Hi, we have a new one. An integrator who sets up supply flights, one customer site at a time, wants a heavy-lift cargo octocopter drone, battery-electric, to carry 150 kg from a valley pad to a work site with no road. Figure on twenty a year. Cargo comes in standard 800 x 600 mm crates up to 250 mm high, loaded from the side by people on the ground, tied down and kept dry. It should hover for 10 minutes fully loaded and still have a fifth of its charge. Their chargers are for 355 V, so stay on that. Apart from the cargo, nobody should lift more than 20 kg in one piece between flights.

I'd like 300 kg with batteries and no cargo. The pads allow 7 m across the blade tips, and the shed takes 2.3 m of height. Pads are gravel: allow for touching down at 0.5 m/s, and for a side push of a quarter of the loaded weight. It works from light frost to hot sun, and in showers. One battery fault must not bring it down; it has to land under control. We need a stop on the machine and another by radio. The customer stocks stop buttons and key switches for the 22.5 mm holes of IEC 60947-5-1, so use those. A damaged arm or motor must be changeable on site with hand tools.

It's a mid-priced working machine: spend where it buys payload or safety, nowhere else. Between us and our regular suppliers we have machining, casting, sheet metal, welding, tube work, plastics forming and moulding, printing, rubber and electronics assembly. Composites we only buy in as finished items.

The designer's answer:

**What 150 kg of cargo asks for**

1. Loads. The mass target is 300 kg empty, but my estimate with cables is about 360 kg. I size the drive for 360 + 150 = 510 kg. Hover then needs 510 x 9.81 / 8 = 625 N a rotor. I ask for 1,100 N at peak, 8 x 1,100 / 5,003 = 1.76 times the loaded weight. The side push at touchdown is 0.25 x 5,003 = 1,250 N.

2. Eight single rotors, not four coaxial pairs. Within 7 m, pairs could be 2.83 m across and would hover on less power. But their discs would reach to 0.67 m from the centre, over the body, and each slow rotor would need more torque. Eight rotors of 1,640 mm on a 4,600 mm circle stay outside the body's plan. Neighbours are 1,760 mm apart, so the tips clear by 120 mm. Single rotors could grow to 1,850 mm, but the arms would be some 270 mm longer and no room would be left for drift on the pad.

3. Stacked layout: rotors on top, electronics in the body, batteries below it, cargo lowest between skids. A slung load would swing and get wet. Batteries inside the body would have to be lifted over its rim; in the open bay they slide in sideways, 1.17 m above the ground.

**Turning the rotors**

4. Direct drive. I estimate 53 N m at 1,580 rpm in hover and 94 N m at 2,100 rpm at peak. The bought frameless motor gives 75 N m steadily and 112 N m briefly. Gearing would allow a smaller motor, but adds eight gearboxes to lubricate and inspect.

5. Each shaft runs in two sealed 7206 angular-contact bearings, back to back, 48 mm between centres. Lift passes from the locknut through the bearings into a lip of the motor base, so no circlip carries it. Three bought carbon-epoxy blades are clamped between a 7075 hub base and cap by six M8 screws into the shaft's flange.

**Arms that carry the lift and still come off**

6. Each arm is a bought carbon-epoxy tube, 95 mm across with a 1.5 mm wall. At peak, 1,100 N x 1.82 m = 2,000 N m at the outer clamp; over a section modulus of 10,140 mm3 that is 197 MPa, before the brace helps. The same tube in aluminium weighs 2.4 kg against 1.4 kg, or 8 kg more per aircraft.

7. Two clamps 260 mm apart hold each arm between 3 mm plates of 7075, joined by folded 6061 webs. The outer cap's two M6 screws share 2,000 / 0.26 + 1,100 = 8.8 kN. Keys reach every clamp through the upper plate. A bonded root would be lighter, but could not be changed on site.

8. An octagonal ring ties the arms 1,100 mm out. Lift compresses it, and I estimate that it then pushes each node outward with up to 8 kN. That puts 8 / (2 sin 22.5°) = 10.5 kN in each 70 x 1 mm tube, or 48 MPa, a fifth of 6061-T6's yield of 240 MPa; buckling would take over 40 kN. All ring tubes together weigh about 3 kg, so carbon would save little and 6061 will do. A collar bonded to the arm takes the push through shims, and an insert inside the arm takes the node's squeeze. A collar glued hard against its node would have to cure on site after every arm change, so each comes bonded on, 3 mm further out. The node's place may vary by 1 mm, collar and clamp by 0.5 mm together, and 40 K moves the ring by 0.8 mm: that leaves 0.7 to 5.3 mm for the shims to fill.

**Batteries, crates and gravel**

9. Eight modules of 15.6 kg. Four complete packs would weigh 31 kg each, over the lifting limit. Two modules in series make one 355 V pack of 17.5 Ah. Four packs hold 24.9 kWh; at 92 kW in hover, 80% of that lasts 13 minutes.

10. The pod's door opening is 677 mm wide inside its seal and 287 mm high above the deck. The plywood deck lies 757 mm above the ground and has four tie-down eyes. Four floor beams of 60 x 30 x 1.2 mm carry it: even if only two took the whole load at 1.76 g, each would bear 1,295 N over 836 mm, at most 81 MPa in bending in flight. The load from a touchdown at 0.5 m/s has still to be worked out. The door drops and hangs under the pod, out of the loader's way.

11. Welded 6061 legs splay 16° to a track of 1,940 mm. Skids spread the load on gravel better than four feet. There are no dampers, which saves mass and upkeep but limits the sink speed. Welding softens the legs where the upper ties join them, so each has an unwelded liner bonded inside there. Folded wheels or sprung legs would add weight to every flight.

**Power that survives a fault**

12. Each pack feeds two rotors of opposite hands, 135° apart, so losing one leaves three rotors of each hand. The mean load is then 5,003 / 6 = 834 N; I estimate 970 N and 82 N m on the hardest-worked one.

13. Two separate 24 V channels pass through the key, the stop button and a radio stop each. The bay's cables leave the switchgear panel through glands, so its cover lifts off with the harness in place. Phase and sensor leads run inside the arms. There are no hoses. Two fans move 0.11 m3/s past the controllers, whose 2.3 kW warms it by 17 K.

**Making twenty a year**

- No piece needs a hard mould. Tip brackets, clamps, saddles and the ring's couplings are milled from 6061.
- Hubs, bells, motor bases and inserts are turned, and milled where needed. Shafts are 42CrMo4 with ground bearing seats.
- The welded frames are sawn tube, coped where needed and drilled in jigs. Legs and skids are bent soft, then aged.
- Plates, trays, gussets and the pod's skin are laser-cut. Folds in 5052 have inside radii of 1.5 to 2.5 mm; the 6061 webs need 6 mm.
- The body's shells are vacuum-formed polypropylene, 3.4 and 3.5 mm thick, each in two halves that are welded together. They float on their screws, because they grow in the sun. The pod's ends are formed ASA.
- Bought: blades, arm tubes, motor sets, bearings, controllers, batteries, switchgear units, avionics units, converters, sensors, fans, aerials, glands, grommets, hinges, latches and fasteners.

**Building and servicing it**

1. Put the liners in the legs, weld the gear, then inject their glue and paint.
2. Fit trays and switchgear, then the gussets, top frame and nose bracket.
3. Lay in the lower shell, lower plate with clamp bases, and ring.
4. Try the arms with caps, locating screws and ring couplings, and measure each collar's gap to its node. Then put on the shims, slide in the arms, fit caps and upper plate, and close clamps, nodes and ring couplings.
5. Fit motors, controllers, avionics and harness; close the switchgear.
6. Bolt on the pod, load the batteries, try the stops, then fit upper shell and rotors.

To change an arm, lift off the upper shell, unplug the leads, remove the locating screw, slacken clamps and node, and draw the arm out. The new arm goes in once with its locating screw, to measure the gap between collar and node, and again with shims for that gap slipped on over its root. A motor is held by six M8 screws from below; its phase leads are disconnected at the controller, under the upper shell, and drawn out through the arm.

**Against the brief**

- 150 kg payload: thrust and structure are sized for it; to be tested.
- 800 x 600 x 250 mm crate, loaded from the side: partly missed. One crate at a time fits, but the loader reaches over the lower side tie. A crate can weigh 150 kg, so nobody may hold it out that far: at each pad, a hand-cranked lifting table must raise it and bridge the tie to the deck. As no road leads to the work site, the table must fly there in pieces of at most 20 kg; its footing on gravel has to be tested.
- Tied down: to be tested. There are four eyes, but a full-size crate hides the far two, so their straps must go on before it. Kept dry: to be tested.
- 10 minutes with a fifth left: 13 by calculation; to be tested.
- 355 V: met, with two modules charged in series.
- 20 kg lift: met for the battery modules, 15.6 kg each; open for the lifting table until its pieces are drawn and weighed.
- 300 kg empty: missed. The estimate is 360 kg; the formed shells and metal frame cost mass that laminated parts would save. Batteries for just 10 minutes would save only 125 x 3 / 13 = 29 kg, so I ask the buyer: is 360 kg acceptable, or are bought laminated parts worth their price? Whether they would save the full 60 kg must be estimated first.
- 7 m across: met, 6.24 m. 2.3 m high: met, 2.07 m.
- 0.5 m/s touchdown: I expect the welds to yield at about 0.7 m/s; to be tested, with the side push.
- Frost, sun and showers: to be tested. The motors are open, with sealed bearings and varnished windings.
- One battery fault: to be tested. 82 N m is above the motors' steady rating, so it must land at once; how long they bear it must be had from their maker before release.
- Stops on board and by radio: met. Stop button and key switch in 22.5 mm holes: met.
- Motor change with hand tools: met. Arm change: met. Hand tools and a feeler gauge do it; spare arms come with the collar bonded on and a set of shims, so no glue has to cure on site.
- Twenty a year: met, with no process that needs more. Mid price: not costed; parts and labour have to be priced first.

The model that follows doesn't have the lifting table yet: its frame, its bridge to the deck and the way it comes apart must be worked out. I won't release it until that is settled; the mass waits for that estimate and the buyer's answer.

design.py (build123d, millimetres) builds the pieces and their assembly, and ends with product, the parts list, where each made piece names the folder of its shop programs. Its other words: bodies: what moves as one, the first standing still; joins: how the copies of a body hold; joints: a tree, each at 0 in the pose drawn; after: joints that move first; holds_by: the pair that keeps a setting, or hand, or load; stops: copies that meet at the end of a range; cables: drawn only; order: each copy with the way it comes from, and how far; show: about six seconds of the product at work; carries: the load of its use; yearly: how many are made in a year; spec: the ratings, loads, sizes and flows of such a product; drives: what moves each axis; tools: tool points with their payload; balances: it walks, flies, swims or balances. Part 1 of 5:

FILE: design.py
"""Heavy-lift cargo octocopter: eight direct-drive rotors on radial arms, an oval body, a battery bay, a cargo pod and skids."""

import math
from functools import cache

from build123d import *


# ---- Arms and rotors. x points to the nose.
ARMS, ARM_FIRST, ARM_RISE, ARM_Z = 8, 22.5, 8, 1521
ARM_D, ARM_WALL, ARM_FROM, ARM_TO = 95, 1.5, 200, 2252  # stock roll-wrapped carbon tube
MOTOR_R, MOTOR_Z = 2300, 1888
ROTOR_PHASES = (-5, -25, 50, -87, -63, -36, -27, -26)
WHIP_ARMS = (0, 3, 4, 7)
INSERT_L, BORE_D = 24, 84  # anti-crush inserts under the clamps
LOCATOR_HOLE, LOCATOR_ACCESS = 6.1, 11  # a screw through the inner clamp clocks each arm and sets its reach
GROMMET_BORE, GROMMET_L, BUNG_L, ARM_DIVE = 64, 12, 10, 120
PHASE_PITCH, SENSOR_LANE, COAX_LANE = 8, -17, -12  # where the cables lie in the arm

# ---- Tip bracket, from the motor's seat
BRACKET_W, BRACKET_TOP, BRACKET_WALL, BRACKET_NOSE, BRACKET_NOSE_R = 100, 8, 6, 141, 25
BRACKET_TAPER, COLLAR_X, POCKET_R = 60, -52, 10.5
SCOOP = ((COLLAR_X, -92), (-28, -48), (30, -22), (85, -BRACKET_TOP))
SPIGOT_L, SPIGOT_SCREWS, BORE_L = 62, (22, 48), 88  # the cable bore ends short of the motor bolts' seats
NOSE_RECESS, NOSE_WEB = ((86, 32), (126, 16)), 3  # x and half width of a recess under the nose
PLUG_X, WHIP_Z, BOND_X = 78, -4, -64  # the stator's black earth lead is screwed to the shelf, inboard of the motor

# ---- Motor, heights from its seat
BASE_D, BASE_H, NECK_D, NECK_H, PILOT_D, PILOT_H, LIP_D = 112, 44, 72, 83, 70, 3, 56
FLUTES, FLUTE_W, FLUTE_ROOT = 12, 13, 43
FOOT_CIRCLE, SPIDER_CIRCLE, HUB_CIRCLE, BOLTS = 84, 88, 68, 6
BEARING_BORE, BEARING_D, BEARING_W, BEARING_Z = 30, 62, 16, (16, 64)  # ISO 15 series 02
BEARING_PRESS = 0.04
CIRCLIP_D, CIRCLIP_T, CIRCLIP_GROOVE, LOCKNUT_H = 65, 2, 2.15, 10.7  # DIN 472 for a bore of 62; GUK 30
STATOR_BORE, STATOR_D, STATOR_Z, STATOR_H, COILS, COIL_R, COIL_FIRST, COIL_ENDS = 216, 257, 50, 30, 36, 119, 2.5, 9
SPIDER_WEB, SPIDER_RIM, SPIDER_TOP, SPIDER_LIP, SPIDER_WINDOW, KEY_W, KEY_Z = 5, 3, 72, 220, (52, 102), 8, 62
RING_D, RING_BORE, RING_Z, RING_TOP, MAGNETS = 275, 267, 48, 93, 40
SPOKES, SPOKE_W, BELL_TOP, BELL_RIM_Z, BELL_RIM_BORE, BELL_HUB_R, BELL_LIP_D, BELL_LIP_TOP, RING_SCREW_Z = 16, 5, 102, 84, 256, 48, 273, 95, 88.5
SHAFT_BORE, SHAFT_FOOT, SHAFT_SHOULDER, SHAFT_RELIEF, FLANGE_D, FLANGE_Z, FLANGE_LIGHT, SHAFT_TOP = 23, 2, 38, 27.6, 84, 85, (62, 16), 132
SHAFT_MOUTH, BASE_LIGHT = 26, (11, 25, 16)  # the pilot's bore; blind holes in the base, opposite each thread
BELL_CIRCLE, BELL_SCREWS = 46, 3  # screws that hold the bell without its rotor, and as many jacking threads between them

# ---- Hub and blades
HUB_D, HUB_BORE, HUB_FLOOR, HUB_TOP, HUB_SEAT, HUB_LIGHT = 90, 54, 6, 181, 175, (72, 13, 18)  # curved pockets between the bolts: circle, width and arc
BLADES, BLADE_Z, ROOT_T, ROOT_BORE, BLADE_R, BLADE_CONE, BLADE_DROOP = 3, 141, 13, 30, 820, 4, 32
# The blade's control rows: radius, chord, pitch, thickness, and how far the section is an aerofoil
BLADE_ROWS = ((36, 50, 0, 11, 0), (60, 50, 0, 11, 0), (85, 50, 0, 12, 0), (110, 90, 40, 12, 1), (150, 150, 27, 8, 1), (280, 105, 18, 7.5, 1),
              (480, 90, 14, 5, 1), (680, 64, 12, 4, 1), (BLADE_R, 38, 9, 3, 1))

# ---- Ring brace
NODE_R, RING_TUBE_D, RING_TUBE_WALL, SLEEVE_WALL, GLUE = 1100, 70, 1, 1.8, 0.2
NODE_L, NODE_BACK, STUB_L, TUBE_START, STUB_RIVETS, STUB_GRIP = 110, 12, 170, 85, (102, 128, 154), 3.2
NODE_D, NODE_BORE, NODE_SLIT, NODE_LUG, NODE_SCREW = 100, 95.2, 4, (10, 12, 90), 30  # each node is slit on top, and two screws pinch it on its arm
# Lift compresses the ring, which pushes each node outward against a collar that is bonded to the arm; an insert in the arm bears the squeeze
THRUST_L, NODE_INSERT_L, NODE_INSERT_BORE, NODE_INSERT_BACK, NODE_INSERT_GROOVE = 25, 48, 86, 20, (91, 32)
THRUST_SHIM = (100, 95.4, 3)  # a stack that fills the gap between each node and its collar
RING_SHIM = (69.8, 56, 2)  # DIN 988; in each coupling the tubes butt on shims
COUPLING_L, COUPLING_GAP, COUPLING_SEAT = 156, 0.5, 8
COUPLING_SECTION = ((47, 6), (18, 39))
COUPLING_SCREWS = [(x, y) for x in (-58, 0, 58) for y in (-41, 41)]
COUPLING_WINDOWS, COUPLING_WINDOW = [(x, y) for x in (-29, 29) for y in (-25, 25)], (42, 16, 4.5)

# ---- Landing gear and bay
WELD_GAP = 0.2
LEG_X, TRACK, SPLAY, LEG_TOP_Y, LEG_TOP, LEG_D, LEG_WALL, LEG_BEND = 445, 1940, 16, 605, 1520, 70, 2.3, 300
FOOT_L, FOOT_TIP, FOOT_SPIGOT = 50, (54, 44), (12, 3)  # a cone brings each leg down to the skid's width, so that it is welded all round
# An unwelded doubler in each leg, where the ties' welds soften it. Only its end lands fit the bore; between them it is relieved for welds and glue
LINER_FROM, LINER_L, LINER_BORE, LINER_LAND, LINER_RELIEF, LINER_TAPER = 965, 300, 57, 12, 0.4, (60, 61)
LINER_STOP, LINER_GRIP, LINER_FACING, GLUE_HOLE = 4, 2.5, 20, 3  # its stop rivets and glue holes lie near the leg's neutral plane
STATIC_AT, STATIC_TRAIL = 200, 70
SKID_D, SKID_WALL, SKID_KNEE, SKID_TIP, SKID_RISE, SKID_BEND = 50, 2, 960, 240, 30, 200
SHOE_T, SHOE_L, SHOE_ARC, SHOE_X, SHOE_SCREW = 1.5, 120, 160, 620, 62  # wear shoes
STRUT_D, STRUT_X, TIE_D, THIN_WALL, TIE_Z = 45, 886, 60, 1.2, (374, 1105)
BEAM, BEAM_WALL, CROSS_TIE_Z, BELLY_Z = 50, 2.5, 1145, 1460
SOCKET_D, SOCKET_WALL, SOCKET_Z, SOCKET_BOLTS = 76, 2.8, 1378, (1393, 1502)
RAIL_D, RAIL_WALL, RAIL_Z, RAIL_JOINTS, RAIL_BOLT = 40, 2, 1430, (-120, 258), 18
SLEEVE_D, SLEEVE_L, SLEEVE_GROOVE = 54, 70, (50, 8)
CRUSH_D, CRUSH_WALL, LEG_SLEEVE = 10, 1.8, (14, 1.7, 68.5)  # sleeves, welded in where a bolt crosses a tube
SADDLE_SLEEVE, SADDLE_FLANGE = (14, 8.5), (22, 2.5)  # pushed in from below and bonded, since a weld would soften the beam where it bends most
BEARER, BEARER_Y, VENT_HOLE = (50, 20), (300, 510), 3  # two on edge under each battery tray
RIVET_NUT = {4: (6, 10), 5: (7, 11)}  # barrel and length for each thread
BELLY_SCREWS, TRAY_SCREWS = (300, 430), (215, 470)
GUSSET = ((370, 1455), (370, 1390), (570, 1176), (570, 1125), (610, 1125), (610, 1160), (568, 1300), (568, 1455))  # y and z
GUSSET_T, GUSSET_WINDOW, GUSSET_WINDOW_AT, GUSSET_TOP, GUSSET_FOOT = 1.5, (76, 38, 4), (515, 1364), (395, 545), (590, 11)

# ---- Centre frame
PLATE_Z, PLATE_T, PLATE_FLAT, PLATE_HOLE, FRAME_H = 1499, 3, 500, 320, 149
CLAMP_SPAN, CLAMP_T, CLAMP_W, CLAMP_GAP, CLAMP_WINDOW = 260, 12, 137, 1.5, (86, 26, 21)
CLAMP_SCREW, CLAMP_BOLT = 56, 62  # two screws close each clamp, and two bolts hold its base to the lower plate
CAP_W, CAP_R, CAP_CROWN, CAP_EAR = 128, 57, 56, 32  # from the arm's axis; a cap is a strap that touches only its arm, and stands clear of the upper plate
WEB_T, WEB_R, WEB_EDGE, WEB_FLANGE_FROM, WEB_HOLE, WEB_HOLE_X = 2, 6, 94, -118, 80, 55  # the hard sheet is bent across its grain, on a wide radius
WEB_END = 12  # a web runs on past its screws by twice their size
WEB_RIVETS, WEB_RIVET_Y, WEB_SCREWS = (-105, -49, 7, 63, 120), 84, ((27,), (27, 43, 59))  # the screws' heights in the inner and the outer clamp
ARM_WINDOW, GAP_WINDOW, KEY_HOLE, EARTH_SCREW = (208, 94), (300, 490, 96), 7, (465, 60)
SADDLE_T, SADDLE_STEM, SADDLE_BAR, SADDLE_BOLT = 20, 64, 18, 20
ESC_R, ESC_FEET, ESC_L, ESC_H, ESC_FOOT_T = 355, [(x, y) for x in (-80, 80) for y in (-54, 54)], 190, 55, 4
MOUNT_XY, MOUNT_H, DECK_SIDE, DECK_T, DECK_COAX = 127, 40, 300, 2, 92
MOUNT_D, MOUNT_END, MOUNT_WALL, MOUNT_TRAVEL = 32, (22, 4), 1.5, 6  # four of 0.8 N/mm carry the tray's 0.9 kg at 9.5 Hz, well under the rotors' 22
GROMMET = (16, 10)  # hole and bore
MAST_X, MAST_D, MAST_L = 515, 14, 190
COMPUTER_Y, RADIO_X, UNIT_SCREW = 95, 122, 30
HUB_BOARD, LOCK_BOARD, BOARD_T, BOARD_EDGE, STANDOFF_H = (140, 110), (140, 170), 1.6, 5, 8
HUB_PLUGS = {**{f"rotor {k + 1}": (x, y) for k, (x, y) in enumerate([(45, 47), (22, 47), (-22, 47), (-45, 47), (-45, -47), (-22, -47), (22, -47), (45, -47)])},
             "computer 1": (0, 36), "computer 2": (0, -36), "radio 1": (60, 30), "radio 2": (-60, -30), "fan 1": (-60, 30), "fan 2": (60, -30),
             "supply 1": (60, 9), "supply 2": (60, -9), "bay": (-60, 9), "sensors": (-60, -9)}
LOCK_PLUGS = {**{f"pack {k + 1}": (-58, 54 - 36 * k) for k in range(4)}, "supply 1": (28, -74), "supply 2": (48, -74), "monitor": (28, 74), "link": (48, 74)}

# ---- Body. Control rows of each shell: height over the seam, nose, tail, half width
SEAM_Z, LAP, LAP_DRAFT, SHELL_GAP, PLAN_POWER, PLAN_POINTS, SHELL_BANDS = 1700, 24, 1.5, 2.8, 2.2, 48, 30
LOWER_ROWS = ((-14, 1551, 1353, 794), (-90, 1549, 1351, 792), (-175, 1506, 1300, 774), (BELLY_Z - SEAM_Z, 1360, 1185, 688), (BELLY_Z - SEAM_Z, 1136, 980, 560))
UPPER_ROWS = ((14, *LOWER_ROWS[0][1:]), (45, 1550, 1352, 793), (84, 1420, 1312, 772), (198, 1064, 958, 758), (246, 1088, 972, 706),
              (250, 820, 920, 566), (250, 640, 640, 400))
LOWER_WALL, UPPER_WALL, ROOT_GAP = 3.4, 3.5, 0.18
RIM_SCREWS, RIM_HOLE, RIM_WASHER, RIM_NUT_HEAD = (1, 4, 7, 10, 12, 13, 15, 18, 22), 9, (15, 5.3, 1.2), 2.5  # the cover floats 2 each way on its screws
# Round each tube the shells leave room for their own growth in the sun, and more above the long arms and the ring, which rise in flight
ARM_CLEAR, ARM_LIFT, RING_CLEAR, RING_LIFT, SOCKET_CLEAR = 12.5, 16, 10, 8, 7
# The belly floats on its screws: each has a spacer, a sponge grommet in a wide hole, and a washer that squeezes its flange by a third
BELLY_HOLE, BELLY_SPACER, BELLY_WASHER, SPONGE_T = 24, (8, 5.3, 5), (35, 5.3, 1.5), 2.4
VENT_D, VENT_FACINGS, VENT_LEVELS, VENT_PITCH = 8, (81, 102), (0.31, 0.4), 28  # two pairs of small holes in each flank of the dome
RISER_R, RISER_GROMMET = 380, (90, 82)  # cable holes in the belly
# Two fans in the belly blow up through the frame; the air leaves past the controllers by four holes, which also drain the hull
FAN, FAN_H, FAN_BORE, FAN_PITCH, FAN_Y, GUARD_T, OUTLET = 120, 38, 114, 105, 70, 2, (600, 110, 110)

# ---- Wedge bracket: x, half width and height of the floor's root and nose
WEDGE_ROOT, WEDGE_NOSE, WEDGE_TOP, WEDGE_T, WEDGE_R, WEDGE_TAB = (478, 322, 1134), (998, 84, 1324), 1458, 1.5, 2, 30
WEDGE_WINDOWS, WEDGE_WINDOW, WEDGE_WINDOW_Z, WEDGE_BOLT_Z = (100, 255, 410), (120, 54, 4), 1384, (1160, 1435)
WEDGE_UNITS, WEDGE_STUD, EAR_T, STOP_AT, KEY_AT = ((130, 130), (130, -130), (130, 0), (320, 45), (320, -45)), 62, 3, (330, 1300), (255, 1320)
SWITCH_DEPTH, KEY_TERMINALS, STOP_TERMINALS = 42, {"in": (0, 8), "hub": (-7, 4), "stop": (7, 4)}, {"in": (-5, 5), "out": (5, 5)}  # those of one channel
CLEAT_RIVETS, CLEAT_RIVET_Z = (15, 165, 315, 465), 1448  # a row of rivets along each top edge, measured back from the nose
CLEAT, CLEAT_L, CLEAT_SCREW = 20, 470, (11.5, 190)  # the angle that they hold carries the body's nose

# ---- Battery bay
TRAY_T, TRAY_R, TRAY_Y, TRAY_FLANGE, TRAY_EARS, TRAY_WINDOW = 1.5, 2.5, (174, 626), 32, (190, 565), (150, 340, 12)
MODULE_PITCH, MODULE_W, MODULE_H, MODULE_Y, MODULE_LUG, MODULE_PLUGS = 196, 170, 150, (215, 595), 16, (24, 67)
GUIDE_SECTION, GUIDE_SCREWS = ((5, 0), (5, 4.5), (11, 4.5), (11, 6.5)), (-150, 150)
MODULE_LEAD, STOP_SCREW_Y = 30, 209.7  # the lips' taper, and the screw whose head stops a module
PANEL, PANEL_T, PANEL_SCREWS = (680, 400), 3, [(x, y) for x in (-330, 330) for y in (-190, 190)]
COVER, COVER_H, COVER_WALL, COVER_RIM, COVER_GAP, GASKET_T = (640, 400), 80, 1.5, 24, 2, 3  # washers keep the gap, in which the foam is squeezed by a third
COVER_SCREWS, COVER_END_SCREWS = [(x, y) for x in (-290, -100, 100, 290) for y in (-190, 190)], [(-310, 0), (310, 0)]
PACK_X, FUSE_Y, SENSE_Y, CONTACTOR_Y, PRECHARGE_Y, LOCK_BOARD_X = (-240, -140, -40, 60), -95, -35, (10, 70), 130, 215
PACK_OF, TAP_PACKS = (1, 3, 0, 1, 2, 0, 3, 2), (3, 1)  # each pack feeds two rotors of opposite hands, 135 degrees apart
FUSE_POST, CONTACTOR_POST, POST_H, FOOT_SCREW, BAR, PILLAR_H = 35, 12, 52, 14, (16, 3), 12
TAP_FUSE_Y, TAP_FUSE_POST, TAP_FUSE_H, EARTH_Y = -75, 30, 32, 340
# Every cable comes up through a gland in the panel, in the lane beside its pack: thread, across flats, cable, and where the cables lie in it
GLANDS = {"Pack gland": (20, 24, 10, (0,)), "Pair gland": (25, 30, 7, (-4, 4)), "Signal gland": (20, 24, 4, (-4, 4))}
LANE_X, GLAND_Y, GLAND_STAGGER, GLAND_THREAD, GLAND_NUT_H = 50, (-135, 6, 54, 100), (0, 16, -16, 0), 10, 6
SUPPLY_GLAND, BUS_GLAND, EARTH_GLAND = (230, -106), (230, 120), (160, 141)
LUG_PLATE, PLUG_SIDE, PLUG_Z, MONITOR_AT, MONITOR_T, MONITOR_SCREW = 4, 24, 42, (47, 0, 122), 14, 29

# ---- Cargo pod, heights from its floor
POD_Z, POD_H, POD_HALF, POD_X, POD_T, POD_R, ROOF_LAP = 690, 400, 480, (-630, 600), 0.8, 1.5, 20
POD_NOSE, POD_NOSE_HALF, POD_NOSE_R, POD_TAIL, POD_TAIL_R = 806, 322, 195, -720, 80
CAP_LAP, CAP_DRAFT, CAP_EDGE, CAP_WALL, CAP_GRIP = 46, 1.2, 10, 1.6, 2.8
HOOP, HOOP_WALL, HOOP_SCREWS, FLOOR_BEAMS, TIE_DOWNS = 30, 1.5, (21, 196, 365), (-405, -135, 135, 405), (-385, 385)
FLOOR_H, SILL, SILL_Z = 60, (15, 40), 25
BOARDS_T, BOARDS_HALF, BULKHEAD_T, BULKHEAD_FOOT, BULKHEAD_SCREW = 6, 477, 3, 20, (250, 35)  # plywood deck and bulkheads; the deck stands above the door's seal
SKIN_RIVETS = ((140, 98), (220, 98), (490, 18))  # they plug the jig's holes in the near side
ROOF_RIVETS, ROOF_RIVET_Z, CAP_RIVET_IN, CAP_RIVET_Z, CAP_RIVET_Y = (-540, -335, -60, 215, 490), 386, 34, (100, 296), (-340, 0, 340)
LUG_Y, LUG_T, LUG_W, LUG_ROOT, LUG_FOOT, LUG_BOLT = 400, 8, 36, 64, (84, 28), 22
# Shims fill the gap between each lug and its tie, so that all four hold the pod fore and aft; the lugs' feet are slotted
LUG_PLAY, LUG_SLOT, POD_SHIM = 2, 3, (18, 12.1)
PIN_D, PIN_THREAD, PIN_HEAD = 12, 16, (18, 9)  # a shoulder screw to ISO 7379, whose nut tightens on the shoulder and spares the tie
DOOR_OPENING, DOOR_Z, DOOR_LAP, DOOR_T, DOOR_RIM, DOOR_SWING = (680, 300), 205, 10, 1, 12, 180
DOOR_CORNER, DOOR_GAP, SEAL_FOAM, SEAL_WALL, SEAL_DEPTH = 20, 2, 3, 1.5, 8  # the shut door squeezes its foam by a third
HINGE_X, HINGE_Z, HINGE_OUT, HINGE_RIVETS, LATCH_X, LATCH_Z, LATCH_FLATS, PANEL_HOLE = 230, 38, 9, (22, -20, 26), 220, 328, 20.2, 22.5
AERIAL_AT, AERIAL_L = (-285, -440), 290
# Camera and range sensor look down through the floor, behind the rear bulkhead
SENSOR_SHELF, SENSOR_T, SENSOR_Z, SENSOR_UNITS, SENSOR_SCREW, SENSOR_BOLT, SENSOR_LEAD = (84, 92), 2, 46, (26, 64), 15, (34, 22), 60


def sin(a):
    return math.sin(math.radians(a))


def cos(a):
    return math.cos(math.radians(a))


def tan(a):
    return math.tan(math.radians(a))


def polar(r, a, z=0):
    return Vector(r * cos(a), r * sin(a), z)


def on(point, way):
    """A place whose z axis is that way."""
    return Plane(Vector(point), z_dir=Vector(way)).location


def spot(place, *point):
    return (place * Pos(*point)).position


def way(place, *direction):
    return spot(place, *direction) - place.position


# ---- Sizes that follow from these
UP = (Align.CENTER, Align.CENTER, Align.MIN)
X, Y, Z = Vector(1, 0, 0), Vector(0, 1, 0), Vector(0, 0, 1)
ARM_PITCH = 360 / ARMS
ARM_ANGLES = [ARM_FIRST + ARM_PITCH * k for k in range(ARMS)]
ARM_AXIS = Pos(0, 0, ARM_Z) * Rot(0, -ARM_RISE, 0)
ARM_BORE = ARM_D - 2 * ARM_WALL
SEAT = (ARM_AXIS * Pos(ARM_TO, 0, 0)).inverse() * Pos(MOTOR_R, 0, MOTOR_Z)
NODE_Z, NODE_AT = ARM_Z + NODE_R * tan(ARM_RISE), NODE_R / cos(ARM_RISE)
STUB_BORE, RING_SIDE = RING_TUBE_D + 2 * GLUE, 2 * NODE_R * sin(ARM_PITCH / 2)
STUB_ANGLE = math.degrees(math.acos(-sin(ARM_PITCH / 2) * cos(ARM_RISE)))
CLAMP_R = (LEG_X / cos(ARM_FIRST) - CLAMP_SPAN, LEG_X / cos(ARM_FIRST))
CLAMP_AXIS = [ARM_Z + r * tan(ARM_RISE) - PLATE_Z for r in CLAMP_R]
FRAME_MID = sum(CLAMP_R) / 2
DECK_Z, SADDLE_H, SADDLE_Y = PLATE_Z + FRAME_H + PLATE_T, PLATE_Z - PLATE_T - BELLY_Z, LEG_X * tan(ARM_FIRST)
SADDLE_ARMS = (0, 3, 4, 7)
SKID_Z = SKID_D / 2 + SHOE_T
LEG_KNEE = (TRACK / 2 - LEG_TOP_Y) / sin(SPLAY)
STRUT_RISE = (TIE_Z[0] - SKID_Z) / cos(SPLAY)
STRUT_L, STRUT_ANGLE = math.hypot(STRUT_X - LEG_X, STRUT_RISE), math.degrees(math.atan2(STRUT_X - LEG_X, STRUT_RISE))
CROSS_TIE_HALF = TRACK / 2 - (CROSS_TIE_Z - SKID_Z) * tan(SPLAY)
TRAY_Z = CROSS_TIE_Z + BEAM / 2
BAY_Z = TRAY_Z + TRAY_T
MODULE_X, GUIDE_X, MODULE_MID = [MODULE_PITCH * (k - 1.5) for k in range(4)], [MODULE_PITCH * (k - 2) for k in range(5)], sum(MODULE_Y) / 2
LUG_X = LEG_X - BEAM / 2 - LUG_PLAY - LUG_T
HOOP_X, HOOP_HALF = LUG_X + LUG_T + HOOP / 2, POD_HALF - POD_T - HOOP
HOOP_TOP = POD_H - POD_T - HOOP / 2
LUG_RISE, FLOOR_TOP = CROSS_TIE_Z - POD_Z - HOOP_TOP, POD_T + FLOOR_H
SENSOR_X = -HOOP_X - HOOP / 2 - SENSOR_T - TRAY_R
CAP_RIVET_X = (POD_X[0] + CAP_RIVET_IN, POD_X[1] - CAP_RIVET_IN)
ROOT_Z = (BLADE_Z - ROOT_T / 2, BLADE_Z + ROOT_T / 2)
CRUSH_HOLE = CRUSH_D + WELD_GAP
SIDES = (1, -1)
CORNERS = [(1, 1), (-1, 1), (-1, -1), (1, -1)]
TAP_DRILL = {3: 2.5, 4: 3.3, 5: 4.2, 6: 5, 8: 6.8, 10: 8.5}
SUNK_HEADS = {3: (6.72, 2), 5: (11.2, 3)}  # ISO 10642: across, and the key


# ---- Features that many pieces share
def hole(at, along, d, depth, tap=False, blind=False):
    return {"at": Vector(at), "along": Vector(along).normalized(), "d": d, "depth": depth, "tap": tap, "blind": blind}


def notch(centre, along, d, reach):
    """A drill's or hole saw's cut, reach to each side of centre."""
    return hole(Vector(centre) - Vector(along).normalized() * reach, along, d, 2 * reach)


def cope(centre, along, d, reach):
    """The saddle for a tube of that diameter, with a root gap for the weld."""
    return notch(centre, along, d + WELD_GAP, reach)


def drill(holes):
    """Takes the holes out of the part in hand; under a blind thread the pilot goes on for half a diameter."""
    cuts = [Solid.make_cylinder(h["d"] / 2, h["depth"], Plane(h["at"], z_dir=h["along"])) for h in holes]
    add(cuts, mode=Mode.SUBTRACT)
    pilots = [Solid.make_cylinder(TAP_DRILL[h["d"]] / 2, h["depth"] + h["d"] / 2, Plane(h["at"], z_dir=h["along"])) for h in holes if h["blind"]]
    if pilots:
        add(pilots, mode=Mode.SUBTRACT)


def ring_of(d, count=BOLTS, start=0):
    return [tuple(polar(d / 2, start + 360 * k / count))[:2] for k in range(count)]


def half_section(points):
    """Points (radius, height) as a face to revolve about z."""
    return Face(Wire.make_polygon([(r, 0, z) for r, z in points]))


def turned(points, holes=()):
    with BuildPart() as part:
        revolve(half_section(points), Axis.Z)
        if holes:
            drill(holes)
    return part.part


def bush(d, bore, length, edge=0.5):
    r, b = d / 2, bore / 2
    return [(b + edge, 0), (r - edge, 0), (r, edge), (r, length - edge), (r - edge, length), (b + edge, length), (b, length - edge), (b, edge)]


def tube(d, wall, start, end, holes=(), deep=None):
    """Round or, if it is given a depth along y, a box section."""
    with BuildPart() as part:
        with BuildSketch(Plane.XY.offset(start)):
            for less, mode in ((0, Mode.ADD), (2 * wall, Mode.SUBTRACT)):
                Rectangle(d - less, deep - less, mode=mode) if deep else Circle((d - less) / 2, mode=mode)
        extrude(amount=end - start)
        if holes:
            drill(holes)
    return part.part


def bend_line(plane, a, b, angle, t, r):
    """The axis of a bend on the edge a to b of a sheet, the sheet's plane along that edge, and the plane of the flange, which lies to the left."""
    start, end = plane.from_local_coords(a), plane.from_local_coords(b)
    flat = Plane(start, x_dir=end - start, z_dir=plane.z_dir)
    axis = Axis(start + flat.z_dir * (t + r if angle > 0 else -r), flat.x_dir * math.copysign(1, angle))
    arm, normal = [v.rotate(Axis((0, 0, 0), axis.direction), abs(angle)) for v in (start - axis.position, flat.z_dir)]
    return axis, flat, Plane(axis.position + arm, x_dir=flat.x_dir, z_dir=normal)


def bend(plane, a, b, angle, t, r, leg=0):
    """Adds the bend to the part in hand, and a plain flange of that leg."""
    axis, flat, flange = bend_line(plane, a, b, angle, t, r)
    length = math.dist(a, b)
    revolve(flat * Face(Wire.make_polygon([(0, 0, 0), (length, 0, 0), (length, 0, t), (0, 0, t)])), axis, abs(angle))
    if leg:
        add(Solid.make_box(length, leg, t, flange))
    return flange


def blend(rows, t):
    """The smooth curve that control rows span, at t from 0 to 1."""
    n = len(rows) - 1
    return [sum(math.comb(n, k) * t ** k * (1 - t) ** (n - k) * row[i] for k, row in enumerate(rows)) for i in range(len(rows[0]))]


# ---- Rotor
def blade_section(t, hand):
    """The neck leaves the hub coned up along its own pull, so that lift bends it less."""
    r, chord, pitch, thick, foil = blend(BLADE_ROWS, t)
    out = r - BLADE_ROWS[0][0]
    span = out / (BLADE_R - BLADE_ROWS[0][0])
    rise = out * (1 - span) ** 3 * tan(BLADE_CONE) - BLADE_DROOP * span ** 2

    def point(u, h):
        y = chord * (0.5 - 0.12 * foil - u)
        return Vector(r, hand * y, y * tan(pitch) + rise + h)

    land, camber = 0.6 + 0.6 * (1 - foil), 0.05 * foil * chord
    back, face = [[point(0, s * land), point(0.02, s * 0.62 * thick + 0.2 * camber), point(0.4, s * 0.55 * thick + camber),
                   point(0.98 - 0.3 * foil, s * (0.62 - 0.3 * foil) * thick + 0.6 * camber), point(1, s * land)] for s in SIDES]
    return Wire([Edge.make_bezier(*back), Edge.make_line(back[-1], face[-1]), Edge.make_bezier(*face[::-1]), Edge.make_line(face[0], back[0])])


@cache
def blade_foil(hand):
    return Solid.make_loft([blade_section(k / 14, hand) for k in range(15)])


@cache
def blade_root():
    """A third of the hub's ring, drafted from the parting."""
    with BuildPart() as root:
        with BuildSketch():
            Circle(HUB_D / 2)
            Circle(ROOT_BORE / 2, mode=Mode.SUBTRACT)
            with Locations((0.5, 0)):
                Polygon((0, 0), polar(HUB_D, -60), polar(HUB_D, 0), polar(HUB_D, 60), align=None, mode=Mode.INTERSECT)
        extrude(amount=ROOT_T / 2, both=True, taper=2)
    return root.part


BLADE_HOLES = [hole(polar(HUB_CIRCLE / 2, a, ROOT_T / 2), -Z, 8.1, ROOT_T + 4) for a in (-30, 30)]


def blade(hand):
    """A propeller maker's carbon-epoxy blade; its spar, core, nose weight and root bushes are not drawn."""
    with BuildPart() as part:
        add(blade_root())
        add(blade_foil(hand))
        drill(BLADE_HOLES)
    return part.part


@cache
def make_blade_cw():
    return blade(-1)


@cache
def make_blade_ccw():
    return blade(1)


HUB_BOLTS = ring_of(HUB_CIRCLE, start=30)
HUB_BASE_H, HUB_CAP_H, CAP_LIGHT_DEPTH = ROOT_Z[0] - BELL_TOP, HUB_TOP - ROOT_Z[1], 24
HUB_BASE = [(BEARING_BORE / 2 + 0.5, 0), (HUB_D / 2 - 0.5, 0), (HUB_D / 2, 0.5), (HUB_D / 2, HUB_BASE_H), (HUB_BORE / 2, HUB_BASE_H), (HUB_BORE / 2, HUB_FLOOR),
            (BEARING_BORE / 2, HUB_FLOOR), (BEARING_BORE / 2, 0.5)]
HUB_CAP = [(HUB_BORE / 2 - 2, 0), (HUB_D / 2, 0), (HUB_D / 2, HUB_CAP_H - 2), (HUB_D / 2 - 2, HUB_CAP_H), (6, HUB_CAP_H), (6, HUB_CAP_H - 3),
           (HUB_BORE / 2 - 2, HUB_CAP_H - 3)]


def hub_pocket():
    circle, width, arc = HUB_LIGHT
    with BuildSketch() as sketch:
        SlotArc(Edge.make_circle(circle / 2, start_angle=-arc / 2, end_angle=arc / 2), width)
    return sketch.face()


def hub_pockets():
    with BuildSketch() as sketch:
        with PolarLocations(0, BOLTS):
            add(hub_pocket())
    return sketch.sketch


@cache
def make_hub_base():
    with BuildPart() as part:
        revolve(half_section(HUB_BASE), Axis.Z)
        with Locations(*HUB_BOLTS):
            Hole(8.2 / 2)
        extrude(hub_pockets(), HUB_BASE_H, dir=Z, mode=Mode.SUBTRACT)
    return part.part


@cache
def make_hub_cap():
    with BuildPart() as part:
        revolve(half_section(HUB_CAP), Axis.Z)
        with Locations(*[(x, y, HUB_CAP_H) for x, y in HUB_BOLTS]):
            CounterBoreHole(8.2 / 2, 7, HUB_TOP - HUB_SEAT)
        extrude(hub_pockets(), CAP_LIGHT_DEPTH, dir=Z, mode=Mode.SUBTRACT)
    return part.part


# ---- Motor; each of its pieces but the spacers, bearings, circlip and locknut has the motor's seat at z = 0
def sector_window(inner, outer, count, spoke, corner):
    """The window between two spokes, about +x."""
    with BuildSketch() as window:
        Circle(outer)
        Circle(inner, mode=Mode.SUBTRACT)
        with Locations((spoke / 2 / sin(180 / count), 0)):
            Polygon((0, 0), polar(2 * outer, -180 / count), polar(2 * outer, 180 / count), align=None, mode=Mode.INTERSECT)
        if corner:
            fillet(window.vertices(), corner)
    return window.face()


BELL_FIT = RING_BORE / 2 - 0.05
BELL = [(BEARING_BORE / 2 + 0.5, RING_TOP), (BELL_RIM_BORE / 2, RING_TOP), (BELL_RIM_BORE / 2, BELL_RIM_Z), (BELL_FIT - 0.5, BELL_RIM_Z),
        (BELL_FIT, BELL_RIM_Z + 0.5), (BELL_FIT, RING_TOP), (BELL_LIP_D / 2, RING_TOP), (BELL_LIP_D / 2, BELL_TOP), (BEARING_BORE / 2, BELL_TOP),
        (BEARING_BORE / 2, RING_TOP + 0.5)]
SPOKE_ANGLES = [360 * (k + 0.5) / SPOKES for k in range(SPOKES)]
BELL_FIXINGS, BELL_JACKS = [ring_of(BELL_CIRCLE, BELL_SCREWS, start) for start in (90, 30)]
BELL_HOLES = [hole(polar(RING_BORE / 2, a, RING_SCREW_Z), polar(-1, a), 3, 9, tap=True) for a in SPOKE_ANGLES]
BELL_HOLES += [hole((x, y, BELL_TOP), -Z, 6, BELL_TOP - RING_TOP + 3, tap=True) for x, y in BELL_JACKS]


def bell_window():
    return sector_window(BELL_HUB_R, BELL_RIM_BORE / 2 - 1, SPOKES, SPOKE_W, 4.5)


def bell_mouth():
    """Where the rim is lowered between two spokes, which so stand up as fan ribs."""
    return sector_window(BELL_RIM_BORE / 2 - 12, RING_D / 2 + 8, SPOKES, SPOKE_W, 4.5)


@cache
def make_rotor_bell():
    with BuildPart() as part:
        revolve(half_section(BELL), Axis.Z)
        for window, floor in ((bell_window(), RING_TOP - 1), (bell_mouth(), BELL_LIP_TOP)):
            with BuildSketch(Plane.XY.offset(floor)):
                with PolarLocations(0, SPOKES):
                    add(window)
            extrude(amount=BELL_TOP - floor, mode=Mode.SUBTRACT)
        with Locations(*HUB_BOLTS):
            Hole(8.2 / 2, 2 * BELL_TOP)
        with Locations(*[(x, y, BELL_TOP) for x, y in BELL_FIXINGS]):
            CounterSinkHole(5.5 / 2, SUNK_HEADS[5][0] / 2, BELL_TOP - RING_TOP, 90)
        drill(BELL_HOLES)
    return part.part


SEAT_TOP = BEARING_Z[1] + BEARING_W
SHAFT_R, THREAD_TOP = BEARING_BORE / 2, BEARING_Z[0] - 2
SHAFT = [(SHAFT_BORE / 2, SHAFT_FOOT), (SHAFT_R - 1.2, SHAFT_FOOT), (SHAFT_R, SHAFT_FOOT + 1.2), (SHAFT_R, THREAD_TOP), (SHAFT_RELIEF / 2, THREAD_TOP),
         (SHAFT_RELIEF / 2, THREAD_TOP + 3), (SHAFT_R, THREAD_TOP + 3), (SHAFT_R, SEAT_TOP), (SHAFT_SHOULDER / 2, SEAT_TOP), (SHAFT_SHOULDER / 2, FLANGE_Z),
         (FLANGE_D / 2, FLANGE_Z), (FLANGE_D / 2, RING_TOP), (SHAFT_R - 0.02, RING_TOP), (SHAFT_R - 0.02, SHAFT_TOP - 1), (SHAFT_R - 1, SHAFT_TOP),
         (SHAFT_MOUTH / 2, SHAFT_TOP), (SHAFT_MOUTH / 2, RING_TOP + 3), (SHAFT_BORE / 2, RING_TOP)]
SHAFT_HOLES = [hole((x, y, RING_TOP), -Z, d, RING_TOP - FLANGE_Z + 3, tap=True) for d, points in ((8, HUB_BOLTS), (5, BELL_FIXINGS)) for x, y in points]
SHAFT_HOLES += [hole((x, y, RING_TOP), -Z, FLANGE_LIGHT[1], RING_TOP - FLANGE_Z + 3) for x, y in ring_of(FLANGE_LIGHT[0])]


@cache
def make_rotor_shaft():
    """Its pilot takes the bell 8 before the magnets reach the stator."""
    return turned(SHAFT, SHAFT_HOLES)


PILOT_R, NECK_R, BORE_R = PILOT_D / 2 - 0.02, NECK_D / 2 - 0.05, (BEARING_D - BEARING_PRESS) / 2
MOTOR_BASE = [(BORE_R + 1, -PILOT_H), (PILOT_R - 0.5, -PILOT_H), (PILOT_R, 0.5 - PILOT_H), (PILOT_R, 0), (BASE_D / 2, 0), (BASE_D / 2, BASE_H),
              (NECK_R, BASE_H), (NECK_R, NECK_H - 1), (NECK_R - 1, NECK_H), (LIP_D / 2, NECK_H), (LIP_D / 2, SEAT_TOP), (BORE_R, SEAT_TOP),
              (BORE_R, BEARING_Z[0]), (CIRCLIP_D / 2, BEARING_Z[0]), (CIRCLIP_D / 2, BEARING_Z[0] - CIRCLIP_GROOVE), (BORE_R, BEARING_Z[0] - CIRCLIP_GROOVE),
              (BORE_R, 1 - PILOT_H)]
FOOT_BOLTS, SPIDER_BOLTS = ring_of(FOOT_CIRCLE), ring_of(SPIDER_CIRCLE, start=30)
FOOT_HOLES = [hole((x, y, 0), Z, 8, 20, tap=True, blind=True) for x, y in FOOT_BOLTS]
SPIDER_HOLES = [hole((x, y, BASE_H), -Z, 5, 13, tap=True, blind=True) for x, y in SPIDER_BOLTS]

BASE_LIGHTS = [hole((x, y, z), Z * s, BASE_LIGHT[0], depth) for start, z, s, depth in ((30, 0, 1, BASE_LIGHT[1]), (0, BASE_H, -1, BASE_LIGHT[2]))
               for x, y in ring_of(FOOT_CIRCLE, start=start)]


def flutes():
    with BuildSketch() as sketch:
        with PolarLocations(FLUTE_ROOT + FLUTE_W, FLUTES, 180 / FLUTES):
            SlotOverall(2 * FLUTE_W, FLUTE_W)
    return sketch.sketch


@cache
def make_motor_base():
    with BuildPart() as part:
        revolve(half_section(MOTOR_BASE), Axis.Z)
        extrude(flutes(), BASE_H, mode=Mode.SUBTRACT)
        drill(FOOT_HOLES + SPIDER_HOLES + BASE_LIGHTS)
    return part.part


SPIDER_FIT = STATOR_BORE / 2 - 0.03
SPIDER = [(NECK_D / 2 + 0.5, BASE_H), (SPIDER_LIP / 2, BASE_H), (SPIDER_LIP / 2, STATOR_Z), (SPIDER_FIT, STATOR_Z), (SPIDER_FIT, SPIDER_TOP - 0.5),
          (SPIDER_FIT - 0.5, SPIDER_TOP), (STATOR_BORE / 2 - SPIDER_RIM, SPIDER_TOP), (STATOR_BORE / 2 - SPIDER_RIM, BASE_H + SPIDER_WEB),
          (NECK_D / 2, BASE_H + SPIDER_WEB), (NECK_D / 2, BASE_H + 0.5)]


def spider_window():
    return sector_window(*SPIDER_WINDOW, BOLTS, 16, 9)


def key_slot():
    with BuildSketch(Plane.XY.offset(KEY_Z)) as sketch:
        with Locations((STATOR_BORE / 2, 0)):
            SlotOverall(3 * KEY_W, KEY_W + 0.1)
    return sketch.sketch.face()


@cache
def make_stator_spider():
    with BuildPart() as part:
        revolve(half_section(SPIDER), Axis.Z)
        with BuildSketch(Plane.XY.offset(BASE_H)):
            with PolarLocations(0, BOLTS):
                add(spider_window())
            with Locations(*SPIDER_BOLTS):
                Circle(5.5 / 2)
        extrude(amount=SPIDER_WEB, mode=Mode.SUBTRACT)
        extrude(key_slot(), STATOR_H, mode=Mode.SUBTRACT)
    return part.part


# The spacers are ground together, so that the locknut gives the back-to-back pair the preload that is ground into its rings
SPACER_L = BEARING_Z[1] - BEARING_Z[0] - BEARING_W
INNER_SPACER, OUTER_SPACER = bush(37, BEARING_BORE + 0.2, SPACER_L), bush(BEARING_D - 0.2, LIP_D, SPACER_L)


@cache
def make_inner_spacer():
    return turned(INNER_SPACER)


@cache
def make_outer_spacer():
    return turned(OUTER_SPACER)


@cache
def make_stator():
    with BuildPart() as part:
        with BuildSketch(Plane.XY.offset(STATOR_Z)):
            Circle(STATOR_D / 2)
            Circle(STATOR_BORE / 2, mode=Mode.SUBTRACT)
        extrude(amount=STATOR_H)
        with Locations((0, 0, STATOR_Z + STATOR_H / 2)), PolarLocations(COIL_R, COILS, COIL_FIRST):
            Box(14, 18, STATOR_H + 2 * COIL_ENDS)
        with Locations((STATOR_BORE / 2, 0, KEY_Z + 1)):
            Box(2 * SPIDER_RIM, KEY_W, STATOR_Z + STATOR_H - KEY_Z - 1, align=UP)
    return part.part


@cache
def make_magnet_ring():
    with BuildPart() as part:
        with BuildSketch(Plane.XY.offset(RING_Z)):
            Circle(RING_D / 2)
            Circle(RING_BORE / 2, mode=Mode.SUBTRACT)
        extrude(amount=RING_TOP - RING_Z)
        with Locations((0, 0, STATOR_Z)), PolarLocations(STATOR_D / 2 + 4, MAGNETS):
            Box(6, 16, STATOR_H, align=UP)
        with Locations(*[on(polar(RING_D / 2, a, RING_SCREW_Z), polar(1, a)) for a in SPOKE_ANGLES]):
            CounterSinkHole(3.2 / 2, SUNK_HEADS[3][0] / 2, 6, 90)
    return part.part


@cache
def make_bearing_inner():
    return turned([(SHAFT_R, 0), (20, 0), (20, BEARING_W), (SHAFT_R, BEARING_W)])


@cache
def make_bearing_outer():
    r = BEARING_D / 2
    return turned([(20.05, 0.5), (26, 0.5), (26, 0), (r, 0), (r, BEARING_W), (26, BEARING_W), (26, BEARING_W - 0.5), (20.05, BEARING_W - 0.5)])


@cache
def make_circlip():
    with BuildPart() as part:
        with BuildSketch():
            Circle(CIRCLIP_D / 2)
            with Locations((1.2, 0)):
                Circle(CIRCLIP_D / 2 - 4.3, mode=Mode.SUBTRACT)
            with Locations((CIRCLIP_D / 2, 0)):
                Rectangle(16, 16, mode=Mode.SUBTRACT)
        extrude(amount=CIRCLIP_T)
    return part.part


@cache
def make_locknut():
    """Its nylon ring locks it, and a pin socket turns it from below."""
    with BuildPart() as part:
        revolve(half_section([(SHAFT_R, 0), (19.5, 0), (22, 1.5), (22, LOCKNUT_H), (SHAFT_R, LOCKNUT_H)]), Axis.Z)
        with PolarLocations(22, 4):
            Box(4, 5, 30, mode=Mode.SUBTRACT)
    return part.part


# ---- Arm. The bracket has the tube's end at its origin and the tube's axis along x.
SPIGOT_D = ARM_BORE - 0.3
AROUND = [(0, cos(a), sin(a)) for a in (0, 90, 180, 270)]
SPIGOT_HOLES = [hole(Vector(-x, 0, 0) + Vector(n) * ARM_D / 2, -Vector(n), 4, 10, tap=True) for x in SPIGOT_SCREWS for n in AROUND]
WHIP_HOLE = hole(spot(SEAT, BRACKET_NOSE, 0, WHIP_Z), way(SEAT, -1, 0, 0), 4, 9, tap=True, blind=True)
BOND_HOLE = hole(spot(SEAT, BOND_X, 0, 0), way(SEAT, 0, 0, -1), 4, 12, tap=True)
ARM_HOLES = [hole(Vector(0, 0, ARM_TO - x) + polar(ARM_D / 2, a), polar(-1, a), 4.3, 6) for x in SPIGOT_SCREWS for a in (0, 90, 180, 270)]
ARM_HOLES += [hole((0, s * ARM_D / 2, NODE_AT - NODE_INSERT_BACK), Y * -s, GLUE_HOLE, 4) for s in SIDES]
INSERT_AT, ARM_UP = [r / cos(ARM_RISE) - INSERT_L / 2 for r in CLAMP_R], Vector(-cos(ARM_RISE), 0, sin(ARM_RISE))


def locator_hole(z):
    """It stands upright on the inner clamp, where the arm has no bending moment."""
    return notch(Z * (z + INSERT_L / 2) + ARM_UP * (ARM_BORE / 2), -ARM_UP, LOCATOR_HOLE, 8)


def bracket_collar():
    with BuildSketch(Plane.YZ) as sketch:
        Circle(BRACKET_W / 2)
        Rectangle(BRACKET_W, 0.6 * BRACKET_W, align=(Align.CENTER, Align.MIN))
    return sketch.sketch.face()


def bracket_scoop():
    """What is cut from under the shelf, seen from the side, in the seat's x and z."""
    with BuildSketch() as sketch:
        with BuildLine():
            ThreePointArc(*SCOOP[:3])
            Polyline(*SCOOP[2:], (BRACKET_NOSE + 30, -BRACKET_TOP), (BRACKET_NOSE + 30, -150), (COLLAR_X, -150), SCOOP[0])
        make_face()
    return sketch.face()


def bracket_plan():
    with BuildSketch() as sketch:
        with Locations((BRACKET_NOSE - BRACKET_NOSE_R, 0)):
            Circle(BRACKET_NOSE_R)
        flank = (BRACKET_W / 2, BRACKET_NOSE - BRACKET_NOSE_R - BRACKET_TAPER)
        lean = math.degrees(math.atan2(*flank) - math.asin(BRACKET_NOSE_R / math.hypot(*flank)))
        touch = polar(BRACKET_NOSE_R, 90 - lean) + X * (BRACKET_NOSE - BRACKET_NOSE_R)
        Polygon((-160, -BRACKET_W / 2), (BRACKET_TAPER, -BRACKET_W / 2), (touch.X, -touch.Y), (touch.X, touch.Y), (BRACKET_TAPER, BRACKET_W / 2),
                (-160, BRACKET_W / 2), align=None)
    return sketch.face()


def bracket_pocket():
    with BuildSketch() as sketch:
        with Locations((COLLAR_X, 0)):
            RectangleRounded(BRACKET_NOSE - COLLAR_X + 30, BRACKET_W - 2 * BRACKET_WALL, POCKET_R, align=(Align.MIN, Align.CENTER))
    return sketch.face()


def bracket_recess():
    with BuildSketch() as sketch:
        Polygon(*[(x, -y) for x, y in NOSE_RECESS], *NOSE_RECESS[::-1], align=None)
        fillet(sketch.vertices(), POCKET_R)
    return sketch.face()

@cache
def make_tip_bracket():
    with BuildPart() as part:
        extrude(bracket_collar(), 2 * BRACKET_NOSE)
        extrude(SEAT * bracket_plan(), 150, dir=way(SEAT, 0, 0, -1), mode=Mode.INTERSECT)
        extrude(SEAT * Plane.XZ.location * bracket_scoop(), BRACKET_W, both=True, mode=Mode.SUBTRACT)
        for pocket, floor in ((bracket_pocket(), BRACKET_TOP), (bracket_recess(), NOSE_WEB)):
            extrude(SEAT * Pos(0, 0, -floor) * pocket, 150, dir=way(SEAT, 0, 0, -1), mode=Mode.SUBTRACT)
        with Locations(Rot(0, -90, 0)):
            Cylinder(SPIGOT_D / 2, SPIGOT_L, align=UP)
        chamfer(part.faces().sort_by(Axis.X)[0].edges(), 1)
        drill([hole((-SPIGOT_L, 0, 0), X, BORE_D, BORE_L)])
        with BuildSketch(Plane(SEAT)):
            Circle(PILOT_D / 2)
            with Locations(*FOOT_BOLTS):
                Circle(8.5 / 2)
            with Locations((PLUG_X, 0)):
                Circle(4.5 / 2)
        extrude(amount=-BRACKET_TOP, mode=Mode.SUBTRACT)
        drill([*SPIGOT_HOLES, WHIP_HOLE, BOND_HOLE])
    return part.part


@cache
def make_arm_tube():
    """Root and tip are drilled in one jig, which so sets the rotor's axis upright."""
    faces = tube(ARM_D, ARM_WALL, ARM_FROM, ARM_TO, [*ARM_HOLES, locator_hole(INSERT_AT[0])]).faces()
    for z in [seat + 2 * INSERT_L for seat in INSERT_AT] + [NODE_R - NODE_L, NODE_R + NODE_L]:
        faces = [length for face in faces for length in face.split(Plane.XY.offset(z), Keep.ALL)]
    return Solid(Shell(faces))


TUBE_INSERT = bush(SPIGOT_D, BORE_D, INSERT_L)


@cache
def make_tube_insert():
    return turned(TUBE_INSERT)


@cache
def make_root_insert():
    return turned(TUBE_INSERT, [locator_hole(0)])


NODE_INSERT = [(r, z - NODE_INSERT_L / 2) for r, z in bush(SPIGOT_D, NODE_INSERT_BORE, NODE_INSERT_L, 1)]
NODE_INSERT[3:3] = [(d / 2, s * NODE_INSERT_GROOVE[1] / 2) for s in (-1, 1) for d in (NODE_INSERT_GROOVE[0], SPIGOT_D)[::s]]


@cache
def make_node_insert():
    """A rod with a stop carries it in dry. Epoxy is then pumped round its groove, from one hole in the arm's side to the other."""
    return turned(NODE_INSERT)


@cache
def make_grommet():
    with BuildPart() as part:
        with BuildSketch():
            Circle(BORE_D / 2 - GLUE)
            Circle(GROMMET_BORE / 2, mode=Mode.SUBTRACT)
        extrude(amount=GROMMET_L)
        chamfer(part.edges().filter_by(GeomType.CIRCLE).sort_by(SortBy.RADIUS)[:2], 2)
    return part.part


@cache
def make_cable_bung():
    with BuildPart() as part:
        with BuildSketch():
            Circle(BORE_D / 2 - GLUE)
            for d, points in ((7, [(0, PHASE_PITCH * phase) for phase in (-1, 0, 1)]), (5, [(0, SENSOR_LANE)]), (3, [(-COAX_LANE, 0)])):
                with Locations(*points):
                    Circle(d / 2, mode=Mode.SUBTRACT)
        extrude(amount=BUNG_L)
    return part.part


@cache
def make_whip():
    with BuildPart() as part:
        with Locations(Rot(0, 90, 0)):
            Cylinder(4, 14, align=UP)
        with Locations(Rot(0, -90, 0)):
            Cylinder(2, 7, align=UP)
        with BuildLine() as tail:
            first = TangentArc((14, 0, 0), (80, 0, -60), tangent=X)
            last = TangentArc(first @ 1, (122, 0, -172), tangent=first % 1)
        with BuildSketch(Plane.YZ.offset(14)):
            Circle(2.5)
        sweep(path=tail.wire())
        with Locations(on(last @ 1, last % 1)):
            Cylinder(4, 12)
    return part.part


# ---- Ring brace; each tube lies along z
STUB_D = STUB_BORE + 2 * SLEEVE_WALL


def stub_rivet_holes(node, along=1):
    """For the rivets that back up the glue, measured from a node at that height."""
    return [hole((STUB_D / 2, 0, node + along * z), -X, 4.1, 6) for z in STUB_RIVETS]


STUB_HOLES = [cope((0, 0, 0), (sin(STUB_ANGLE), 0, cos(STUB_ANGLE)), NODE_D, 70), *stub_rivet_holes(0)]
HALF_TUBE_HOLES = stub_rivet_holes(-TUBE_START)
RING_TUBE_HOLES = HALF_TUBE_HOLES + stub_rivet_holes(RING_SIDE - TUBE_START, -1)
COUPLING_TAPS = [hole(p, Z, 5, 20, tap=True) for p in COUPLING_SCREWS]
RING_TUBE_L, HALF_TUBE_L = RING_SIDE - 2 * TUBE_START, (RING_SIDE - RING_SHIM[2]) / 2 - TUBE_START


NODE_LUG_Y, NODE_SCREW_X = (NODE_SLIT / 2, NODE_SLIT / 2 + NODE_LUG[0]), (NODE_D + NODE_LUG[1]) / 2
NODE_LUG_LEAN = math.degrees(math.asin(sum(NODE_LUG_Y) / NODE_D))
NODE_LUG_OUTLINE = ([(round((NODE_D / 2 - y * sin(NODE_LUG_LEAN)) / cos(NODE_LUG_LEAN), 2), y) for y in NODE_LUG_Y[::-1]]
                    + [(NODE_D / 2 + NODE_LUG[1], y) for y in NODE_LUG_Y])
NODE_LUG_HOLES = [notch((NODE_SCREW_X, sum(NODE_LUG_Y) / 2, s * NODE_SCREW), Y, 5.5, NODE_LUG[0]) for s in SIDES]


@cache
def make_node_sleeve():
    """It is bored, chamfered and slit once its stubs and lugs are welded on; with its screws slack, the arm slides through."""
    with BuildPart() as part:
        add(tube(NODE_D, (NODE_D - NODE_BORE) / 2, -NODE_L / 2, NODE_L / 2))
        chamfer(part.edges().filter_by(GeomType.CIRCLE).sort_by(SortBy.RADIUS)[:2], 0.5)
        with Locations((NODE_D / 2, 0, 0)):
            Box(2 * (NODE_D - NODE_BORE), NODE_SLIT, NODE_L, mode=Mode.SUBTRACT)
    return part.part


THRUST_COLLAR = bush(NODE_D, ARM_D + 2 * GLUE, THRUST_L)


@cache
def make_thrust_collar():
    """It is bonded on in a jig that holds the arm by its locating hole, so that a spare arm needs no glue on site."""
    return turned(THRUST_COLLAR)


@cache
def make_node_lug():
    """A strip that is bevelled to lie on the sleeve beside its slit."""
    with BuildPart() as part:
        with BuildSketch():
            Polygon(*NODE_LUG_OUTLINE, align=None)
        extrude(amount=NODE_LUG[2] / 2, both=True)
        drill(NODE_LUG_HOLES)
    return part.part


@cache
def make_node_stub():
    return tube(STUB_D, SLEEVE_WALL, 0, STUB_L, STUB_HOLES)


@cache
def make_ring_tube():
    return tube(RING_TUBE_D, RING_TUBE_WALL, 0, RING_TUBE_L, RING_TUBE_HOLES)


@cache
def make_ring_half_tube():
    return tube(RING_TUBE_D, RING_TUBE_WALL, 0, HALF_TUBE_L, HALF_TUBE_HOLES)


def coupling_section():
    (side, land), (crown, top) = COUPLING_SECTION
    with BuildSketch(Plane.YZ) as sketch:
        Polygon((side, COUPLING_GAP), (side, land), (crown, top), (-crown, top), (-side, land), (-side, COUPLING_GAP), align=None)
        Circle(RING_TUBE_D / 2, mode=Mode.SUBTRACT)
    return sketch.sketch.face()


def coupling_windows():
    with BuildSketch() as sketch:
        with Locations(*COUPLING_WINDOWS):
            RectangleRounded(*COUPLING_WINDOW)
    return sketch.sketch


@cache
def make_coupling_top():
    with BuildPart() as part:
        extrude(coupling_section(), COUPLING_L / 2, both=True)
        with Locations(*[(x, y, COUPLING_SEAT + 20) for x, y in COUPLING_SCREWS]):
            CounterBoreHole(5.5 / 2, 9.5 / 2, 20)
    return part.part


@cache
def make_coupling_bottom():
    with BuildPart() as part:
        extrude(coupling_section(), COUPLING_L / 2, both=True)
        extrude(coupling_windows(), RING_TUBE_D, mode=Mode.SUBTRACT)
        drill(COUPLING_TAPS)
    return part.part


# ---- Centre frame
def base_holes(axis):
    """The threads for the cap's screws, the webs' screws and the plate's bolts."""
    return [h for s in SIDES for h in (hole((0, s * CLAMP_SCREW, axis - CLAMP_GAP), -Z, 6, 15, tap=True, blind=True),
                                       *[hole((0, s * CLAMP_W / 2, z), Y * -s, 6, 12, tap=True, blind=True) for z in WEB_SCREWS[CLAMP_AXIS.index(axis)]],
                                       hole((0, s * CLAMP_BOLT, 0), Z, 6, 17, tap=True, blind=True))]


def base_blank(axis):
    """The outline before the seat is cut; the tall one has a window."""
    wide, high, middle = CLAMP_WINDOW
    with BuildSketch(Plane.YZ) as sketch:
        Rectangle(CLAMP_W, axis - CLAMP_GAP, align=(Align.CENTER, Align.MIN))
        if axis == max(CLAMP_AXIS):
            with Locations((0, middle)):
                RectangleRounded(wide, high, 9, mode=Mode.SUBTRACT)
    return sketch.sketch.face()


CAP_HOLES = [hole((0, s * CLAMP_SCREW, CAP_CROWN - CLAMP_GAP), -Z, 6.6, CAP_EAR + 2) for s in SIDES]
LOCATOR_THREAD = hole((0, 0, 0), Z, 6, CAP_CROWN - ARM_D / 2 + 2, tap=True)


def cap_blank():
    """A cap lies on its crown."""
    with BuildSketch() as sketch:
        with Locations((0, CAP_CROWN)):
            Circle(CAP_R)
            Rectangle(CAP_W, CAP_EAR, align=(Align.CENTER, Align.MAX))
        Rectangle(CAP_W, CAP_CROWN - CLAMP_GAP, align=(Align.CENTER, Align.MIN), mode=Mode.INTERSECT)
        fillet([v for v in sketch.vertices() if abs(v.X) < CAP_R and v.Y > 1], 6.5)
    return Plane.YZ * sketch.face()


def clamp(blank, axis, holes):
    with BuildPart() as part:
        extrude(blank, CLAMP_T / 2, both=True)
        drill([notch((0, 0, axis), way(ARM_AXIS, 1, 0, 0), ARM_D, 2 * CLAMP_T), *holes])
    return part.part


@cache
def make_inner_clamp_base():
    return clamp(base_blank(CLAMP_AXIS[0]), CLAMP_AXIS[0], base_holes(CLAMP_AXIS[0]))


@cache
def make_outer_clamp_base():
    return clamp(base_blank(CLAMP_AXIS[1]), CLAMP_AXIS[1], base_holes(CLAMP_AXIS[1]))


@cache
def make_inner_clamp_cap():
    return clamp(cap_blank(), CAP_CROWN, [*CAP_HOLES, LOCATOR_THREAD])


@cache
def make_outer_clamp_cap():
    return clamp(cap_blank(), CAP_CROWN, CAP_HOLES)


@cache
def make_shear_web():
    """A channel that is screwed to both clamps' bases and riveted to both plates; it is holed for either side of an arm."""
    half, flat = CLAMP_SPAN / 2 + WEB_END, FRAME_H / 2 - WEB_T - WEB_R
    with BuildPart() as part:
        with BuildSketch():
            Rectangle(2 * half, 2 * flat)
            with Locations(*[(s * WEB_HOLE_X, 0) for s in SIDES]):
                Circle(WEB_HOLE / 2, mode=Mode.SUBTRACT)
            with Locations(*[(r - FRAME_MID, s * (FRAME_H / 2 - z)) for r, heights in zip(CLAMP_R, WEB_SCREWS) for z in heights for s in SIDES]):
                Circle(6.2 / 2, mode=Mode.SUBTRACT)
        extrude(amount=WEB_T)
        for s in SIDES:
            bend(Plane.XY, *[(x, s * flat) for x in (WEB_FLANGE_FROM, half)[::s]], 90, WEB_T, WEB_R, leg=WEB_EDGE - CLAMP_W / 2 - WEB_T - WEB_R)
        drill([notch((x, s * FRAME_H / 2, WEB_RIVET_Y - CLAMP_W / 2), Y, 5.1, 2 * WEB_T) for x in WEB_RIVETS for s in SIDES])
    return part.part


FRAME_RIVETS = [spot(Rot(0, 0, a), FRAME_MID + x, s * WEB_RIVET_Y, 0) for a in ARM_ANGLES for x in WEB_RIVETS for s in SIDES]
CLAMP_KEYS = [spot(Rot(0, 0, a), r, s * CLAMP_SCREW, 0) for a in ARM_ANGLES for r in CLAMP_R for s in SIDES]
LOCATORS = [polar(CLAMP_R[0], a) for a in ARM_ANGLES]
CLAMP_BOLTS = [spot(Rot(0, 0, a), r, s * CLAMP_BOLT, 0) for a in ARM_ANGLES for r in CLAMP_R for s in SIDES]
SADDLE_EARS = [spot(Rot(0, 0, ARM_ANGLES[k]), CLAMP_R[1], s * CLAMP_BOLT, 0) for k in SADDLE_ARMS for s in SIDES]
MOUNTS, MASTS = [(sx * MOUNT_XY, sy * MOUNT_XY) for sx, sy in CORNERS], [(s * MAST_X, 0) for s in SIDES]
